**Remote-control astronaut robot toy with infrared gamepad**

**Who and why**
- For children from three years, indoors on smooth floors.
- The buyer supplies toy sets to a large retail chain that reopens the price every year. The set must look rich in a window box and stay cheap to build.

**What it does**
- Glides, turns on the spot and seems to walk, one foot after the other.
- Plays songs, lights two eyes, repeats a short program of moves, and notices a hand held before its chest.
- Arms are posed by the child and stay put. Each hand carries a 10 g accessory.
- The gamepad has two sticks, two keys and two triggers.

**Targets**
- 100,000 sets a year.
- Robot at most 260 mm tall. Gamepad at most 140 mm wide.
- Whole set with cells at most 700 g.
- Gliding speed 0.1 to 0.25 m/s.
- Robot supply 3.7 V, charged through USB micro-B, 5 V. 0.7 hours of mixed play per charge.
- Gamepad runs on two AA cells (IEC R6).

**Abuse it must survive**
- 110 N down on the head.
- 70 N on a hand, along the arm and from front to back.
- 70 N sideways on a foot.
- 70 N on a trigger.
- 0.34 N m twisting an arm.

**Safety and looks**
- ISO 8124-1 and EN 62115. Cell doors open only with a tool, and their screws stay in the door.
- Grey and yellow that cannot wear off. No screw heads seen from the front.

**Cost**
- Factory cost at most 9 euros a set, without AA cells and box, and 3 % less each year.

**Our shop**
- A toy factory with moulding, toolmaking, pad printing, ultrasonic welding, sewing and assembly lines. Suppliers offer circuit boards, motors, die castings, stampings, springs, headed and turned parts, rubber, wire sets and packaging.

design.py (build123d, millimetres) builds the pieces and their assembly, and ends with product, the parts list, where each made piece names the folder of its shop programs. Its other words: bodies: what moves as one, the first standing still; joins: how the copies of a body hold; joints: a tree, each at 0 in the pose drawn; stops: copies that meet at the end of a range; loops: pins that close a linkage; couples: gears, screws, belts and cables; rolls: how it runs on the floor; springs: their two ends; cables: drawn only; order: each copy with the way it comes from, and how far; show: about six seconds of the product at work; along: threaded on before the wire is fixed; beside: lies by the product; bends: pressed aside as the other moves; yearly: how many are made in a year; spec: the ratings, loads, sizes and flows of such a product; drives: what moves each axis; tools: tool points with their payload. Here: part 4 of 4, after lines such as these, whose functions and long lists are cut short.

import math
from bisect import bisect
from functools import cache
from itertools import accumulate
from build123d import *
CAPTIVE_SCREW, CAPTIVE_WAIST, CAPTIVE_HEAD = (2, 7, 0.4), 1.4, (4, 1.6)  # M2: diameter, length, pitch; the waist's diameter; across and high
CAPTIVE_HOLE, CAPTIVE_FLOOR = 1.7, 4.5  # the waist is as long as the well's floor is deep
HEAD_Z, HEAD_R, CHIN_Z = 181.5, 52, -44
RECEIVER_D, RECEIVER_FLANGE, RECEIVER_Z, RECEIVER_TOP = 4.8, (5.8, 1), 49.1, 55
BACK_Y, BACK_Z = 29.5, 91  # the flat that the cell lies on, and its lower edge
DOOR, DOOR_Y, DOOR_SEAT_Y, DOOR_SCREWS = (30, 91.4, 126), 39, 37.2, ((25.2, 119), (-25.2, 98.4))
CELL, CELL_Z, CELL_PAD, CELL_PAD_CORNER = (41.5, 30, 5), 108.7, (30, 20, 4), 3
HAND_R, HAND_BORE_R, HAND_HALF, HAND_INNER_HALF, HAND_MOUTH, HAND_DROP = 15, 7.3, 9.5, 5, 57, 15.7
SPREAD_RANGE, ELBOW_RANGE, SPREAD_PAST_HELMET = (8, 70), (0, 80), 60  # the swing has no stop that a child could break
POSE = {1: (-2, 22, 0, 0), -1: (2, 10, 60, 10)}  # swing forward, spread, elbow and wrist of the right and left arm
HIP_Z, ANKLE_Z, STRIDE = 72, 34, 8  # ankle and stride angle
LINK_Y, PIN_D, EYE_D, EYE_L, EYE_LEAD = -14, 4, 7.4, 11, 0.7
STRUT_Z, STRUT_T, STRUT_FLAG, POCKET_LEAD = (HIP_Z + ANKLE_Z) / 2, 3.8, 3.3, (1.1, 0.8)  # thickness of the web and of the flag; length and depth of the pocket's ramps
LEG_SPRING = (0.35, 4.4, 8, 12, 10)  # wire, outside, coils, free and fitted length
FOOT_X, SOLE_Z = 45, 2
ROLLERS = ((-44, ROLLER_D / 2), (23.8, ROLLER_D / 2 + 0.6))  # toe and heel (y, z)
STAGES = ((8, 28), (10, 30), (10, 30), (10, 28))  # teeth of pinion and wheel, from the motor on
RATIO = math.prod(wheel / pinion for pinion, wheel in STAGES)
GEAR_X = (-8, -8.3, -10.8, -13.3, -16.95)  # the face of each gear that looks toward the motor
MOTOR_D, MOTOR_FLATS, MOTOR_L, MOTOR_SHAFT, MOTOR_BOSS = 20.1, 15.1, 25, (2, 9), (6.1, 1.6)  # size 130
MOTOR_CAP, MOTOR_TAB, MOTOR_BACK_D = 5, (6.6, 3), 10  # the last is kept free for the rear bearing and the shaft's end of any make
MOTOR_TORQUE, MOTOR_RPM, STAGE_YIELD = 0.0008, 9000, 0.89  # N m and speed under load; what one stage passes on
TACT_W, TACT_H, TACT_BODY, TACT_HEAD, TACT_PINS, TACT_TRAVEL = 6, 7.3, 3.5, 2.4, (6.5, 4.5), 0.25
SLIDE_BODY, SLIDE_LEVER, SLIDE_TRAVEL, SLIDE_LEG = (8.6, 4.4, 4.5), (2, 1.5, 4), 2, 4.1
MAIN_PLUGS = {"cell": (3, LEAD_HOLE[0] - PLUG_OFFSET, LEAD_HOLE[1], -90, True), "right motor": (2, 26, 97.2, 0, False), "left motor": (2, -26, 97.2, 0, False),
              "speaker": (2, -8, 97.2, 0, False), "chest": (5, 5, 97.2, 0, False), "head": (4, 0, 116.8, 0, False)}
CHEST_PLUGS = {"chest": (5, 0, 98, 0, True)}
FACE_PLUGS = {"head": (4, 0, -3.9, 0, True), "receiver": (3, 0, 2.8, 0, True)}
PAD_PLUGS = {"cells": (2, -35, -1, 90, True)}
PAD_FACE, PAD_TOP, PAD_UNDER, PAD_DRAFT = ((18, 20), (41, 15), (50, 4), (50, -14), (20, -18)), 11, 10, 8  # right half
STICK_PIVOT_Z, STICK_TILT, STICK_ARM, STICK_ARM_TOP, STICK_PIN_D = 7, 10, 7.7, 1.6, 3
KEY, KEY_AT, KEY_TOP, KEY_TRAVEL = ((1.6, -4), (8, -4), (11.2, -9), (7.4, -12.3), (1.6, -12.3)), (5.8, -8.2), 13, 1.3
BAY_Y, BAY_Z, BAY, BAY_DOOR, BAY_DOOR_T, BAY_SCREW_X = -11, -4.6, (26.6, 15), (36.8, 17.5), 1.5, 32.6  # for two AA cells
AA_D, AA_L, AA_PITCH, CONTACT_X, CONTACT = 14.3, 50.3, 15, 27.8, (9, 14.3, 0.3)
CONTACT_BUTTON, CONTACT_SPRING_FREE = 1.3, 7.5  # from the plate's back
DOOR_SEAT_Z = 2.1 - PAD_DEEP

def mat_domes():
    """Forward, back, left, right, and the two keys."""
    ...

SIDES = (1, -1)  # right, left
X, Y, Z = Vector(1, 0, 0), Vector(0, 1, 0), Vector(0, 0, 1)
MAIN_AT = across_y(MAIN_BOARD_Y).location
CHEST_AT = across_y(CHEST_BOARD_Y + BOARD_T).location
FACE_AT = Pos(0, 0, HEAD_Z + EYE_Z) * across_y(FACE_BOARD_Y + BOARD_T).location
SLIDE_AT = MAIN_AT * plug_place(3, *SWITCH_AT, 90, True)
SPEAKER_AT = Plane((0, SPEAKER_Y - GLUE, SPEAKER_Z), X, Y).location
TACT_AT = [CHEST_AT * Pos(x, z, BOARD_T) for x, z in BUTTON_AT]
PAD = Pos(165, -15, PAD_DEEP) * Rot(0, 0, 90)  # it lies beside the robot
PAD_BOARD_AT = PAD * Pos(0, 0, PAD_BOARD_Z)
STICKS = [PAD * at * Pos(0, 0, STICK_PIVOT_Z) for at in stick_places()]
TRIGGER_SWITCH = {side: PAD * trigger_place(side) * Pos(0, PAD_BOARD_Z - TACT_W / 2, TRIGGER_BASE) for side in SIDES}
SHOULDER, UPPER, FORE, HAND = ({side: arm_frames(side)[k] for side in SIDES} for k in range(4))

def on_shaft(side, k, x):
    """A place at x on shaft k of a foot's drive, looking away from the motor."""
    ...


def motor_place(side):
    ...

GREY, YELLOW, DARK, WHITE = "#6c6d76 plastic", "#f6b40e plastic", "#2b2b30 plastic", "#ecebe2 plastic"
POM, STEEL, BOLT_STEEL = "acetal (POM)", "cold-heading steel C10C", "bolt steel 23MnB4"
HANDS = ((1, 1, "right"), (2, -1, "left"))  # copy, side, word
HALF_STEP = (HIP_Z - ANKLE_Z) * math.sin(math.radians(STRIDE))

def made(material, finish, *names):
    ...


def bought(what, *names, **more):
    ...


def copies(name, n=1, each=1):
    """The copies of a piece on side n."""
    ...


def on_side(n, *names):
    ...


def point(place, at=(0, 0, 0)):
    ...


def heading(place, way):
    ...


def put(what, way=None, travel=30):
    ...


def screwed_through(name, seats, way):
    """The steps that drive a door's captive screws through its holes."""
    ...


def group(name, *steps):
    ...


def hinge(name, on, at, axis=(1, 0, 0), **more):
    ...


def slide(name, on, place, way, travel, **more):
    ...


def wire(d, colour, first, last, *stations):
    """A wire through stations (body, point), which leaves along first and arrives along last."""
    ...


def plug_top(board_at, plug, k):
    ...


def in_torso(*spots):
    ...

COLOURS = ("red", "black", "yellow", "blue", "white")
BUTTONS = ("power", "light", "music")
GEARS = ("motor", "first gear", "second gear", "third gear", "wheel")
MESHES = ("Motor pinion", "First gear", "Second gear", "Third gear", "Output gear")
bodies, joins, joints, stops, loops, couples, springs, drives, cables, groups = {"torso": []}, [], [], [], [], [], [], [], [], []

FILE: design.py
for n, side, word in HANDS:
    Word, out = word.capitalize(), X * side
    _, spread, elbow, _ = POSE[side]
    inner, outer, front, rear = (f"{Word} {half}-1" for half in ("forearm inner", "forearm outer", "shoulder front", "shoulder rear"))
    (strut, link), (strut_pin, link_pin), (outer_cap, inner_cap), (front_disc, rear_disc) = (copies(name, n, 2) for name in ("Leg strut", "Ankle pin", "Elbow cap", "Shoulder disc"))
    bodies |= {
        f"{word} shoulder": [front, rear, front_disc, rear_disc, *on_side(n, "Shoulder peg", "Shoulder screw", "Swing ring", "Spread ring")],
        f"{word} upper arm": on_side(n, "Upper arm"),
        f"{word} forearm": [inner, outer, inner_cap, outer_cap, *on_side(n, "Elbow screw", "Forearm screw", "Elbow ring", "Forearm cap")],
        f"{word} hand": on_side(n, "Hand", "Wrist ring"),
        f"{word} leg": [strut, *on_side(n, "Leg inner", "Leg outer", "Hip cap", "Leg spring"), *copies("Leg screw", n, 2)],
        f"{word} link": [link],
        f"{word} foot": [f"{Word} foot-1", f"{Word} toe-1", f"{Word} sole-1", *on_side(n, "Gearbox body", "Gearbox lid", "Motor"), *copies("Sole screw", n, 4),
                         *copies("Gearbox screw", n, 3), *copies("Lug screw", n, 2), *copies("Gear pin", n, 3), *copies("Ankle pin", n, 2)],
        f"{word} motor": on_side(n, "Motor shaft", "Motor pinion"),
        **{f"{word} {GEARS[k]}": on_side(n, MESHES[k]) for k in (1, 2, 3)},
        # The output gear turns with the wheel only until its clutch slips
        f"{word} wheel": on_side(n, "Axle", "Clutch hub", "Output gear", "Clutch spring", "Spring cap", "Wheel", "Tyre"),
        **{f"{word} {end} roller": on_side(2 * n - 1 + k, "Roller", "Roller pin") for k, end in enumerate(("toe", "heel"))}}
    joins += [[f"{a}-{n}", f"{b}-{n}", "press"] for a, b in (("Motor pinion", "Motor shaft"), ("Clutch hub", "Axle"), ("Spring cap", "Axle"), ("Wheel", "Axle"))]
    joins.append([f"Tyre-{n}", f"Wheel-{n}", "press"])
    joins += [[pin, f"Gearbox body-{n}", "press"] for pin in copies("Ankle pin", n, 2)]
    joins += [[roller, pin, "press"] for roller, pin in zip(copies("Roller", n, 2), copies("Roller pin", n, 2))]
    joins += [[front_disc, front, "glue"], [rear_disc, rear, "glue"], [outer_cap, outer, "glue"], [inner_cap, inner, "glue"], [f"Forearm cap-{n}", inner, "glue"]]
    joins += [[f"Hip cap-{n}", f"Leg outer-{n}", "glue"], [f"{Word} toe-1", f"{Word} foot-1", "glue"]]
    clear = {f"{word} upper arm": SPREAD_PAST_HELMET - spread, f"{word} forearm": -elbow}  # straight and spread, the arm turns right round
    joints += [
        hinge(f"{word} shoulder", "torso", point(SHOULDER[side]), heading(SHOULDER[side], -out), holds_by=[f"Swing ring-{n}", "Torso rear-1"], after=clear),
        hinge(f"{word} upper arm", f"{word} shoulder", point(UPPER[side]), heading(UPPER[side], -Y), range=[a - spread for a in SPREAD_RANGE], holds_by=on_side(n, "Spread ring", "Upper arm")),
        hinge(f"{word} forearm", f"{word} upper arm", point(FORE[side]), heading(FORE[side], -X), range=[a - elbow for a in ELBOW_RANGE], holds_by=on_side(n, "Elbow ring", "Upper arm")),
        hinge(f"{word} hand", f"{word} forearm", point(HAND[side]), heading(HAND[side], Z), holds_by=[f"Wrist ring-{n}", outer]),
        hinge(f"{word} leg", "torso", (side * FOOT_X, 0, HIP_Z), range=[-STRIDE, STRIDE]),
        hinge(f"{word} foot", f"{word} leg", (side * FOOT_X, 0, ANKLE_Z), range=[-STRIDE, STRIDE]),
        hinge(f"{word} link", "torso", (side * FOOT_X, LINK_Y, HIP_Z), range=[-STRIDE, STRIDE]),
        *(hinge(f"{word} {name}", f"{word} foot", point(on_shaft(side, k, GEAR_X[k]))) for k, name in enumerate(GEARS)),
        *(hinge(f"{word} {end} roller", f"{word} foot", (side * FOOT_X, *at)) for end, at in zip(("toe", "heel"), ROLLERS))]
    stops += [{"joint": f"{word} leg", "at": at, "between": [f"Leg inner-{n}", "Link rod-1"]} for at in (-STRIDE, STRIDE)]
    loops.append({"between": [f"{word} link", f"{word} foot"], "at": [side * FOOT_X, LINK_Y, ANKLE_Z], "axis": [1, 0, 0]})
    couples += [{"follows": f"{word} {GEARS[k]}", "drive": f"{word} {GEARS[k + 1]}", "ratio": -STAGES[k][1] / STAGES[k][0], "between": on_side(n, MESHES[k], MESHES[k + 1])} for k in (3, 2, 1, 0)]
    springs.append({"copy": f"Leg spring-{n}", "window": True, **{end: [f"{word} {body}", [side * FOOT_X, LINK_Y / 2, STRUT_Z + way * LEG_SPRING[4] / 2]] for end, body, way in (("from", "leg", -1), ("to", "link", 1))}})
    drives.append({"joint": f"{word} wheel", "by": on_side(n, "Motor", "Motor shaft"), "rated": round(MOTOR_TORQUE * RATIO * STAGE_YIELD ** len(STAGES), 3),
                   "peak": 0.07, "speed": round(6 * MOTOR_RPM / RATIO)})  # the clutch sets the peak

    for k, way in enumerate((-1, 1)):
        x, lane = side * FOOT_X, 0.55 * way
        tab = point(motor_place(side), (way * MOTOR_TAB[0], 0, -MOTOR_L - MOTOR_TAB[1] + 0.8))
        down = [(side * 24.5 + lane, 9, 96.6), (side * 20.5, 6 + lane, 94.5), (side * 17.3, 7 + lane, 88), (side * 17.2, 13 + lane, 77), (side * 20.6, -LINK_Y + lane, 72.3)]
        across = [(x + 9 + lane, 8.5 + lane, 35), (x + 18 + lane, 3 + lane, 30), (x + 21.7 + lane, -8, 25.5), *([(x + 21.3, -26, 26.5)] if way < 0 else []), tab]
        cables.append(wire(1, COLOURS[k], -Y, (0, -1, -1.5 if way < 0 else -0.3), *in_torso(plug_top(MAIN_AT, MAIN_PLUGS[f"{word} motor"], k), *down),
                           *((f"{word} leg", at) for at in ((side * 30, 14 + lane, 70), (side * 38, 13 + lane, 62), (x + 1 + lane, 10.5, 52))),
                           *((f"{word} foot", at) for at in ((x + 3 + lane, 9.5, 42), *across))))

    fore, back = Vector(heading(FORE[side], -out)), Vector(heading(SHOULDER[side], Y * side))
    groups += [
        group(f"{word} motor", put(on_side(n, "Motor", "Motor shaft")), put(f"Motor pinion-{n}", -X, 10)),
        group(f"{word} wheel", put(f"Wheel-{n}"), put(f"Tyre-{n}", X, 12)),
        group(f"{word} drive", put(f"Gearbox body-{n}"), put(copies("Gear pin", n, 3), -X, 20), put(f"@{word} motor", X, 25), put(f"Axle-{n}", -X, 35),
              *(put(copy, -X, 20) for copy in on_side(n, *MESHES[1:4], "Clutch hub", "Output gear", "Clutch spring", "Spring cap")),
              put(f"Gearbox lid-{n}", -X, 25), put(copies("Gearbox screw", n, 3), -X, 25), put(f"@{word} wheel", X, 35),
              put(link, X, 40), put(link_pin, X, 55), put(f"Leg spring-{n}", X, 40), put(strut, X, 40), put(strut_pin, X, 55)),
        *(group(f"{word} {end} roller", put(f"Roller-{2 * n - 1 + k}"), put(f"Roller pin-{2 * n - 1 + k}", X, 10)) for k, end in enumerate(("toe", "heel"))),
        group(f"{word} upper", put(f"{Word} foot-1"), {"put": [f"{Word} toe-1"], "path": [[0, 2.9, 0], [0, 0, -45]]}),
        group(f"{word} leg", put(f"{Word} sole-1"), put([f"@{word} toe roller", f"@{word} heel roller"], Z, 45), put(f"@{word} drive", Z, 45), put(copies("Lug screw", n, 2), Z, 45), put(f"@{word} upper", Z, 85),
              put(copies("Sole screw", n, 4), -Z, 45), put(f"Leg inner-{n}", -out, 45), put(f"Leg outer-{n}", out, 45), put(copies("Leg screw", n, 2), -out, 45)),
        group(f"{word} hand", put(f"Hand-{n}"), put(f"Wrist ring-{n}", heading(HAND[side], Z), 8)),
        group(f"{word} forearm", put(outer), put(f"Elbow ring-{n}", fore, 10), put(f"Upper arm-{n}", fore, 30), put(f"@{word} hand", fore, 30), put(inner, fore, 30),
              put(on_side(n, "Elbow screw", "Forearm screw"), fore, 30), put(outer_cap, -fore, 15), put([inner_cap, f"Forearm cap-{n}"], fore, 15)),
        group(f"{word} peg", put(f"Shoulder peg-{n}"), put(f"Swing ring-{n}", heading(SHOULDER[side], -X), 8)),
        group(f"{word} arm", put(front), put(f"Spread ring-{n}", back, 10), put(f"@{word} forearm", back, 70), put(f"@{word} peg", back, 20), put(rear, back, 30),
              put(f"Shoulder screw-{n}", back, 30), put(front_disc, -back, 10), put(rear_disc, back, 10))]

for k, word in enumerate(BUTTONS, 1):
    cap = f"{word.capitalize()} button-1"
    bodies[f"{word} button"] = [cap, f"Tact plunger-{k}"]
    joins.append([cap, f"Tact plunger-{k}", "press"])
    joints.append(slide(f"{word} button", "torso", TACT_AT[k - 1], -Z, TACT_TRAVEL))
bodies["main switch"] = ["Slide switch lever-1"]
joints.append(slide("main switch", "torso", SLIDE_AT, X, SLIDE_TRAVEL))

ON_MAIN = ["Slide switch-1", "USB socket-1", "Three-way plug-1", *copies("Two-way plug", 1, 3), "Four-way plug-1", "Five-way plug-1"]
ON_CHEST, ON_FACE = [*copies("Tact switch", 1, 3), "Five-way plug-2"], ["Four-way plug-2", "Three-way plug-2"]
joins += [[part, board_copy, "solder"] for parts, board_copy in ((ON_MAIN, "Main board-1"), (ON_CHEST, "Chest board-1"), (ON_FACE, "Face board-1")) for part in parts]
joins += [["Collar-1", "Torso front-1", "glue"], ["Speaker-1", "Torso rear-1", "glue"], ["Cell pad-1", "Cell door-1", "glue"], ["Hip block-1", "Link rod-1", "overmould"], ["Hip block-1", "Hip axle-1", "overmould"]]
joins += [[copy, shell, "press"] for name, shell in (("Door insert", "Torso rear-1"), ("Pad door insert", "Pad bottom-1")) for copy in copies(name, 1, 2)]

# The chest lead is 150 long, so that it is plugged in while the chest lies beside the back; it then folds into a loop
for k in range(5):
    lane = k - 2
    loop = [(x, y + lane, z) for x, y, z in ((24, -2, 103), (30, -4, 111), (20, -6, 118), (-20, -8, 118), (-30, -10, 111), (-23, -12, 103))]
    cables.append(wire(0.9, COLOURS[k], -Y, -Y, *in_torso(plug_top(MAIN_AT, MAIN_PLUGS["chest"], k), (9 + lane, 3 + lane, 99), *loop, (-5 + lane, -15 + lane, 99.5), plug_top(CHEST_AT, CHEST_PLUGS["chest"], k))))
for k in range(4):
    lane = k - 1.5
    cables.append(wire(0.9, COLOURS[k], -Y, -Y, *in_torso(plug_top(MAIN_AT, MAIN_PLUGS["head"], k), (lane, 6, 120), (2 + lane, 3, 132), (7 + lane, 7, 150), (8 + lane, 12, 164), (3 + lane, 12, 176), plug_top(FACE_AT, FACE_PLUGS["head"], k))))
for k in range(3):
    lane = k - 1
    leg = (0, 1.3 * lane, HEAD_Z + RECEIVER_Z - 3)
    cables.append(wire(0.9, COLOURS[k], -Z, -Y, *in_torso(leg, (lane, 3 + lane, 215), (lane, 11, 200), (1.5 * lane, 9, 189), plug_top(FACE_AT, FACE_PLUGS["receiver"], k))))
    top = plug_top(MAIN_AT, MAIN_PLUGS["cell"], k)
    cables.append(wire(0.8, COLOURS[k], X, -Y, *in_torso((CELL[0] / 2, BACK_Y + CELL[2] / 2, top[2] + 10), (top[0] + lane, 34, top[2] + 7.5), (top[0] + lane, 35.6, top[2] + 3), top)))
for k, lane in enumerate((-0.5, 0.5)):
    loop = ((-9 + lane, 9.3 - lane, 96.2), (-13.5 + lane, 8.6 - lane, 94), (-15.5 - lane, 13, 92.4), (-12, 17.8 + lane, 91.5), (-6 + lane, 18.5 + lane, 87.5 + lane), (-2 + 2 * lane, 21, 84))
    cables.append(wire(0.8, COLOURS[k], -Y, Y, *in_torso(plug_top(MAIN_AT, MAIN_PLUGS["speaker"], k), *loop, point(SPEAKER_AT, (2.7 * lane, -9, -3.9)))))

for n, side, word in HANDS:
    Word, stick = word.capitalize(), STICKS[side > 0]
    bodies |= {f"{word} stick": on_side(n, "Stick", "Stick cap"), f"{word} key": [f"{Word} key-1"], f"{word} trigger": on_side(n, "Trigger", "Trigger plunger")}
    joins += [[*on_side(n, "Stick cap", "Stick"), "glue"], [*on_side(n, "Trigger", "Trigger plunger"), "press"], [f"Trigger switch-{n}", "Pad board-1", "solder"], [f"{Word} grip strip-1", "Pad top-1", "glue"]]
    joints += [hinge(f"{word} stick", "torso", point(stick), heading(stick, X), range=[-STICK_TILT, STICK_TILT]),
               slide(f"{word} key", "torso", PAD * Pos(side * KEY_AT[0], KEY_AT[1], PAD_TOP), -Z, KEY_TRAVEL), slide(f"{word} trigger", "torso", TRIGGER_SWITCH[side], -Z, TACT_TRAVEL)]
    stops += [{"joint": f"{word} stick", "at": at, "between": [f"Stick-{n}", "Pad top-1"]} for at in (-STICK_TILT, STICK_TILT)]
    # The cell leads, 90 long or more, are soldered to the contacts first and plugged in while the shells lie side by side; they then fold into the left grip
    y, lane = BAY_Y + side * AA_PITCH / 2, side / 2
    loop = ((-38 - lane, -27, -3), (-42 - lane, -40, -3 + lane), (-38, -44 - lane, -6 + lane), (-34 + lane, -38, -8), (-33 + lane, -24, -7.5), (-32.5 + lane, -11, -7), (-31.5 + lane, -4.5, -10), (-32.5, -1 + 2 * lane, -14))
    route = ((-CONTACT_X, y, BAY_Z + 2.2), (-CONTACT_X - 5.5 - lane, y - 3, -2.6), *loop)
    cables.append(wire(0.8, COLOURS[n - 1], heading(PAD, -X), Z, *in_torso(*(point(PAD, at) for at in route), plug_top(PAD_BOARD_AT, PAD_PLUGS["cells"], 2 - n))))
    groups.append(group(f"{word} trigger", put(on_side(n, "Trigger switch", "Trigger plunger")), put(f"Trigger-{n}", heading(TRIGGER_SWITCH[side], Z), 10)))
ON_PAD, PILLS = ["Infrared LED-1", "Two-way plug-4"], copies("Contact pill", 1, len(mat_domes()))
joins += [*([part, "Pad board-1", "solder"] for part in ON_PAD), *(["Key mat-1", pill, "overmould"] for pill in PILLS)]
CONTACTS, PAD_KEYS = ["Bridge contact-1", "Plus contact-1", "Minus contact-1"], ["Right key-1", "Left key-1", "Stick-1", "Stick-2"]

groups += [
    group("pad board", put("Pad board-1"), put([*ON_PAD, "@right trigger", "@left trigger"], -Z, 12)),
    group("pad bottom", put("Pad bottom-1"), put(copies("Pad door insert", 1, 2), -Z, 15), put(CONTACTS, -Z, 25)),
    group("pad door", put("Pad door-1"), *screwed_through("Pad door screw", [point(PAD, (side * BAY_SCREW_X, BAY_Y, DOOR_SEAT_Z)) for side in SIDES], -Z)),
    group("key mat", put(PILLS), put("Key mat-1", Z, 10)),
    group("gamepad", put("Pad top-1"), put(["Right grip strip-1", "Left grip strip-1"], Z, 10), put(PAD_KEYS, -Z), put(copies("Stick cap", 1, 2), Z, 10), put("@key mat", -Z, 15), put("@pad board", -Z, 15),
          put(copies("Pad board screw", 1, 4), -Z, 15), put("@pad bottom", -Z, 15), put(copies("Pad screw", 1, 4), -Z), put(copies("AA cell", 1, 2), -Z, 20), put("@pad door", -Z, 12)),
    group("hip block", put(["Hip axle-1", "Link rod-1"]), put("Hip block-1", X, 80)),
    group("legs", put("@hip block"), put("@right leg", X, 45), put("@left leg", -X, 45), *(put(f"{name}-{n}", X * side, 30) for n, side, _ in HANDS for name in ("Hip washer", "Hip nut")),
          put("Hip cap-1", X, 25), put("Hip cap-2", -X, 25)),
    group("face board", put("Face board-1"), put(ON_FACE, Y, 10)),
    group("head", put("Helmet front-1"), put("Diffuser-1", -Y, 45), put("Eye mask-1", -Y, 45), put("Visor-1", -Y, 45), put(copies("Visor screw", 1, 2), Y), put("@face board", Y, 15), put(copies("Face board screw", 1, 2), Y, 20),
          put(copies("Ear", 1, 2), Y, 25), put("Infrared receiver-1", Y, 15), put("Helmet rear-1", Y), put(copies("Helmet screw", 1, 3), Y, 65)),
    group("chest board", put("Chest board-1"), *(put(on_side(k, "Tact switch", "Tact plunger"), -Y, 12) for k in (1, 2, 3)), put(ON_CHEST[3], Y, 10)),
    group("chest", put("Torso front-1"), put("Collar-1", -Y, 50), put("Chest plate-1", -Y, 50), put(copies("Plate screw", 1, 2), Y, 45), put(copies("Lens", 1, 3), Y, 55),
          *(put(f"{word.capitalize()} button-1", Y, 55) for word in BUTTONS), put("@chest board", Y, 50), put(copies("Chest board screw", 1, 2), Y, 50)),
    group("main board", put("Main board-1"), put(["Slide switch-1", "Slide switch lever-1"], Y, 10), put(ON_MAIN[1:3], Y, 10), put(ON_MAIN[3:], -Y, 10)),
    group("cell door", put("Cell door-1"), put("Cell pad-1", -Y, 15), *screwed_through("Door screw", [(x, DOOR_SEAT_Y, z) for x, z in DOOR_SCREWS], Y))]

product = {
    "name": "Remote-control astronaut robot toy",
    "yearly": 100000,
    "pieces": {
        **made("ABS", GREY, "Torso rear", "Torso front", "Cell door", "Helmet front", "Helmet rear", "Right shoulder front", "Right shoulder rear", "Left shoulder front", "Left shoulder rear",
               "Right forearm outer", "Right forearm inner", "Left forearm outer", "Left forearm inner", "Forearm cap", "Leg inner", "Leg outer", "Right foot", "Left foot"),
        **made("ABS", YELLOW, "Chest plate", "Collar", "Power button", "Light button", "Music button", "Ear", "Shoulder disc", "Upper arm", "Elbow cap", "Hand", "Hip cap", "Right toe", "Left toe", "Right sole", "Left sole"),
        **made("ABS", YELLOW, "Pad top", "Pad bottom", "Pad door"),
        **made("ABS", GREY, "Right grip strip", "Left grip strip", "Right key", "Left key", "Stick cap", "Trigger"),
        **made("PC", GREY, "Stick"),
        **made("silicone", "light grey rubber", "Key mat"),
        **made("ABS", DARK, "Eye mask", "Hip block", "Gearbox body", "Gearbox lid", "Wheel"),
        **made("PC", "#111113 plastic", "Visor", "Lens"),
        **made("PS", "white plastic", "Diffuser"),  # it is milky and lets the light through
        **made(POM, DARK, "Shoulder peg", "Leg strut"),
        **made(POM, WHITE, "Motor pinion", "Second gear", "Output gear", "Spring cap"),
        **made("PA6", WHITE, "First gear", "Third gear", "Clutch hub"),
        **made("TPE", "black rubber", "Tyre", "Roller"),
        **made("foam", "black foam", "Cell pad"),
        **made(STEEL, "nickel", "Ankle pin", "Roller pin"),
        **made(BOLT_STEEL, "nickel", "Axle", "Hip axle", "Link rod"),
        **made("spring steel", "steel", "Leg spring", "Clutch spring"),
        **made("FR4", "green", "Main board", "Chest board", "Face board", "Pad board"),
        **bought("TAPPING 2.6x8", "Torso screw", "Hip screw", "Helmet screw", "Shoulder screw", "Elbow screw", "Leg screw", "Sole screw", "Lug screw"),
        **bought("TAPPING 2.6x10", "Visor screw", "Crotch screw"),
        **bought("TAPPING 2.2x6.5", "Plate screw", "Chest board screw", "Main board screw", "Face board screw", "Forearm screw", "Gearbox screw", "Pad board screw", "Pad screw"),
        **bought("captive pan-head screw M2 x 7, cross recess, waisted shank", "Door screw", "Pad door screw", material="steel", finish="nickel", grams=0.22,
                 threads=[{"male": True, "d": CAPTIVE_SCREW[0], "pitch": CAPTIVE_SCREW[2], "from": [0, 0, -CAPTIVE_FLOOR], "to": [0, 0, -CAPTIVE_SCREW[1]]}]),
        **bought("INSERT M2x3", "Door insert", "Pad door insert"),
        **bought("ORING 9x1.5", "Swing ring", "Wrist ring"),
        **bought("ORING 6x1.5", "Spread ring", "Elbow ring"),
        **bought("ISO2338 1.5x16", "Gear pin"),
        **bought("ISO10511 M3", "Hip nut"),
        **bought("large washer ISO 7093 M3", "Hip washer", material="steel", finish="zinc", grams=0.35),
        **bought("conductive carbon rubber contact pill, 2.5 x 0.5, under 100 ohm", "Contact pill", material="silicone", finish="black rubber", grams=0.003),
        **bought("small brushed DC motor 130, 3.7 V, 13000 rpm, knurled shaft", "Motor", material="steel", finish="zinc steel", grams=16.6),
        **bought("small brushed DC motor 130, 3.7 V, 13000 rpm, knurled shaft", "Motor shaft", material="steel", finish="steel", grams=0.27),
        **bought("toy loudspeaker, 28 mm, 8 ohm, 0.5 W", "Speaker", material="zinc steel", finish="zinc steel", grams=5.5),
        **bought("lithium polymer pouch cell 503040, 3.7 V, 600 mAh, 5 C, with protection board and thermistor", "Cell", material="foil pouch, lithium polymer", finish="silver foil", grams=13),
        **bought("slide switch SPDT, 8.6 x 4.4, 2 mm travel, lever 4", "Slide switch", material="zinc steel", finish="zinc steel", grams=0.37),
        **bought("slide switch SPDT, 8.6 x 4.4, 2 mm travel, lever 4", "Slide switch lever", material="pom", finish="black plastic", grams=0.04),
        **bought("upright tact switch with square head, 6 mm, 1.6 N", "Tact switch", material="pa6", finish="black plastic", grams=0.25),
        **bought("upright tact switch with square head, 6 mm, 1.6 N", "Tact plunger", material="pom", finish="grey plastic", grams=0.05),
        **bought("side-push tact switch with square head, 6 mm, surface mount with anchor tabs, 1.6 N", "Trigger switch", material="pa6", finish="black plastic", grams=0.25),
        **bought("side-push tact switch with square head, 6 mm, surface mount with anchor tabs, 1.6 N", "Trigger plunger", material="pom", finish="grey plastic", grams=0.05),
        **bought("CELL AA", "AA cell"),
        **bought(f"AA cell contact, button and conical spring, {CONTACT_SPRING_FREE} mm free, 2 N/mm", "Bridge contact", material="spring steel", finish="nickel", grams=0.9, flexible=True),
        **bought("AA cell contact, button", "Plus contact", material="spring steel", finish="nickel", grams=0.3, flexible=True),
        **bought(f"AA cell contact, conical spring, {CONTACT_SPRING_FREE} mm free, 2 N/mm", "Minus contact", material="spring steel", finish="nickel", grams=0.5, flexible=True),
        **bought("infrared LED 5 mm, 940 nm, 100 mA", "Infrared LED", material="epoxy", finish="clear", grams=0.3),
        **bought("USB micro-B socket, upright", "USB socket", material="brass", finish="nickel", grams=0.3),
        **bought("infrared receiver 38 kHz, 3.3 V, domed", "Infrared receiver", material="epoxy", finish="black plastic", grams=0.3),
        **{f"{word}-way plug": {"bought": f"JST PH socket and plug, {ways} ways, 2 A", "material": "pa6", "finish": "white plastic", "grams": round(0.12 * ways, 2)} for ways, word in enumerate(("Two", "Three", "Four", "Five"), 2)},
    },
    "bodies": bodies,
    "joins": joins,
    "joints": joints,
    "stops": stops,
    "loops": loops,
    "couples": couples,
    "springs": springs,
    "bends": [["Key mat-1", copy] for copy in PAD_KEYS],
    "beside": ["Pad bottom-1"],
    "drives": drives,
    "rolls": {"along": [0, -1, 0], "wheels": [wheel for n, _, word in HANDS for wheel in ([f"{word} wheel", f"Tyre-{n}"], [f"{word} toe roller", f"Roller-{2 * n - 1}"])]},
    "tools": [{"on": f"Hand-{n}", "at": point(HAND[side], (0, 0, -HAND_DROP)), "payload_kg": 0.01} for n, side, _ in HANDS],
    # Supply: the cell gives 3.7 V and up to 3 A through a 1.5 A resettable fuse and two MOSFETs that the slide switch in the back turns off; that is the stop.
    # USB, 5 V, charges it with 0.3 A. A regulator gives 3.3 V, 0.2 A, to controller, sound memory, receiver and chest board.
    # Each motor (0.5 A running, 0.75 A when its clutch slips) has a bridge of four MOSFETs with two small ones that drive its high sides, a shunt, a 0.5 A resettable fuse and a pair of wires through its leg.
    # The controller's comparators chop each bridge at 0.8 A, also at a start or reversal, so the cell and its 2 A plug carry under 2 A and the motor rail falls to 3 V at worst;
    # a motor that stays at that limit for a second is shut off. The speaker has the PAM8302 and its own pair.
    # There are no brakes or encoders: moves are timed. The gamepad runs on two AA cells, 3 V; two wires and a plug join their contacts to its fuse and reverse-cell MOSFET.
    # A dab of hot glue relieves each soldered end of a wire, and is not drawn
    "cables": cables,
    "order": [*groups, put("Torso rear-1"), put(copies("Door insert", 1, 2), Y), put("Speaker-1", -Y, 50), put("@main board", -Y, 50), put(copies("Main board screw", 1, 4), -Y, 50), put("@legs", -Y, 80), put(copies("Hip screw", 1, 2), -Y, 90),
              put("@head", -Y, 100), put("@right arm", -Y, 100), put("@left arm", -Y, 100), put("@chest", -Y, 100), put(copies("Torso screw", 1, 4) + copies("Crotch screw", 1, 2), Y, 70),
              put("Cell-1", Y), put("@cell door", Y), put("@gamepad", X, 60)],
    "show": [{"move": {"power button": TACT_TRAVEL}, "seconds": 0.2}, {"move": {"power button": 0, "left stick": -STICK_TILT}, "light": True, "seconds": 0.2},
             *({"move": {"right leg": way * STRIDE, "left leg": -way * STRIDE, "roll": round(k * HALF_STEP, 1)}, "seconds": 0.45} for k, way in ((1, -1), (3, 1), (5, -1), (7, 1), (8, 0))),
             {"move": {"right shoulder": 100, "left shoulder": 100, "right forearm": 50, "left forearm": -40, "right hand": 90, "left hand": -90}, "seconds": 1},
             {"move": {"roll": 180, "right upper arm": 35, "left upper arm": 45}, "seconds": 1},
             {"move": {"roll": 0, "left stick": 0, **{f"{word} {joint}": 0 for word in ("right", "left") for joint in ("shoulder", "upper arm", "forearm", "hand")}}, "seconds": 1.5}],
    "spec": {"grams": 590, "volts": 3.7, "run_hours": 0.7,  # the mass is an estimate: robot 480, gamepad 65, its cells 45
             # A toy's abuse loads: a child leans on the helmet, pulls and bends a hand, pulls a foot aside, squeezes a trigger and twists an arm
             "loads": [{"on": "Helmet rear-1", "newtons": 110, "way": [0, 0, -1], "at": [0, 8, HEAD_Z + HEAD_R - 1]}, {"on": "Hand-1", "newtons": 70, "way": heading(HAND[1], -Z)},
                       {"on": "Hand-1", "newtons": 70, "way": heading(HAND[1], Y), "at": point(HAND[1], (0, 0, -HAND_DROP))}, {"on": "Right sole-1", "newtons": 70, "way": [1, 0, 0]},
                       {"joint": "right trigger", "newtons": 70}, {"joint": "right shoulder", "newton_metres": 0.34}]},
}
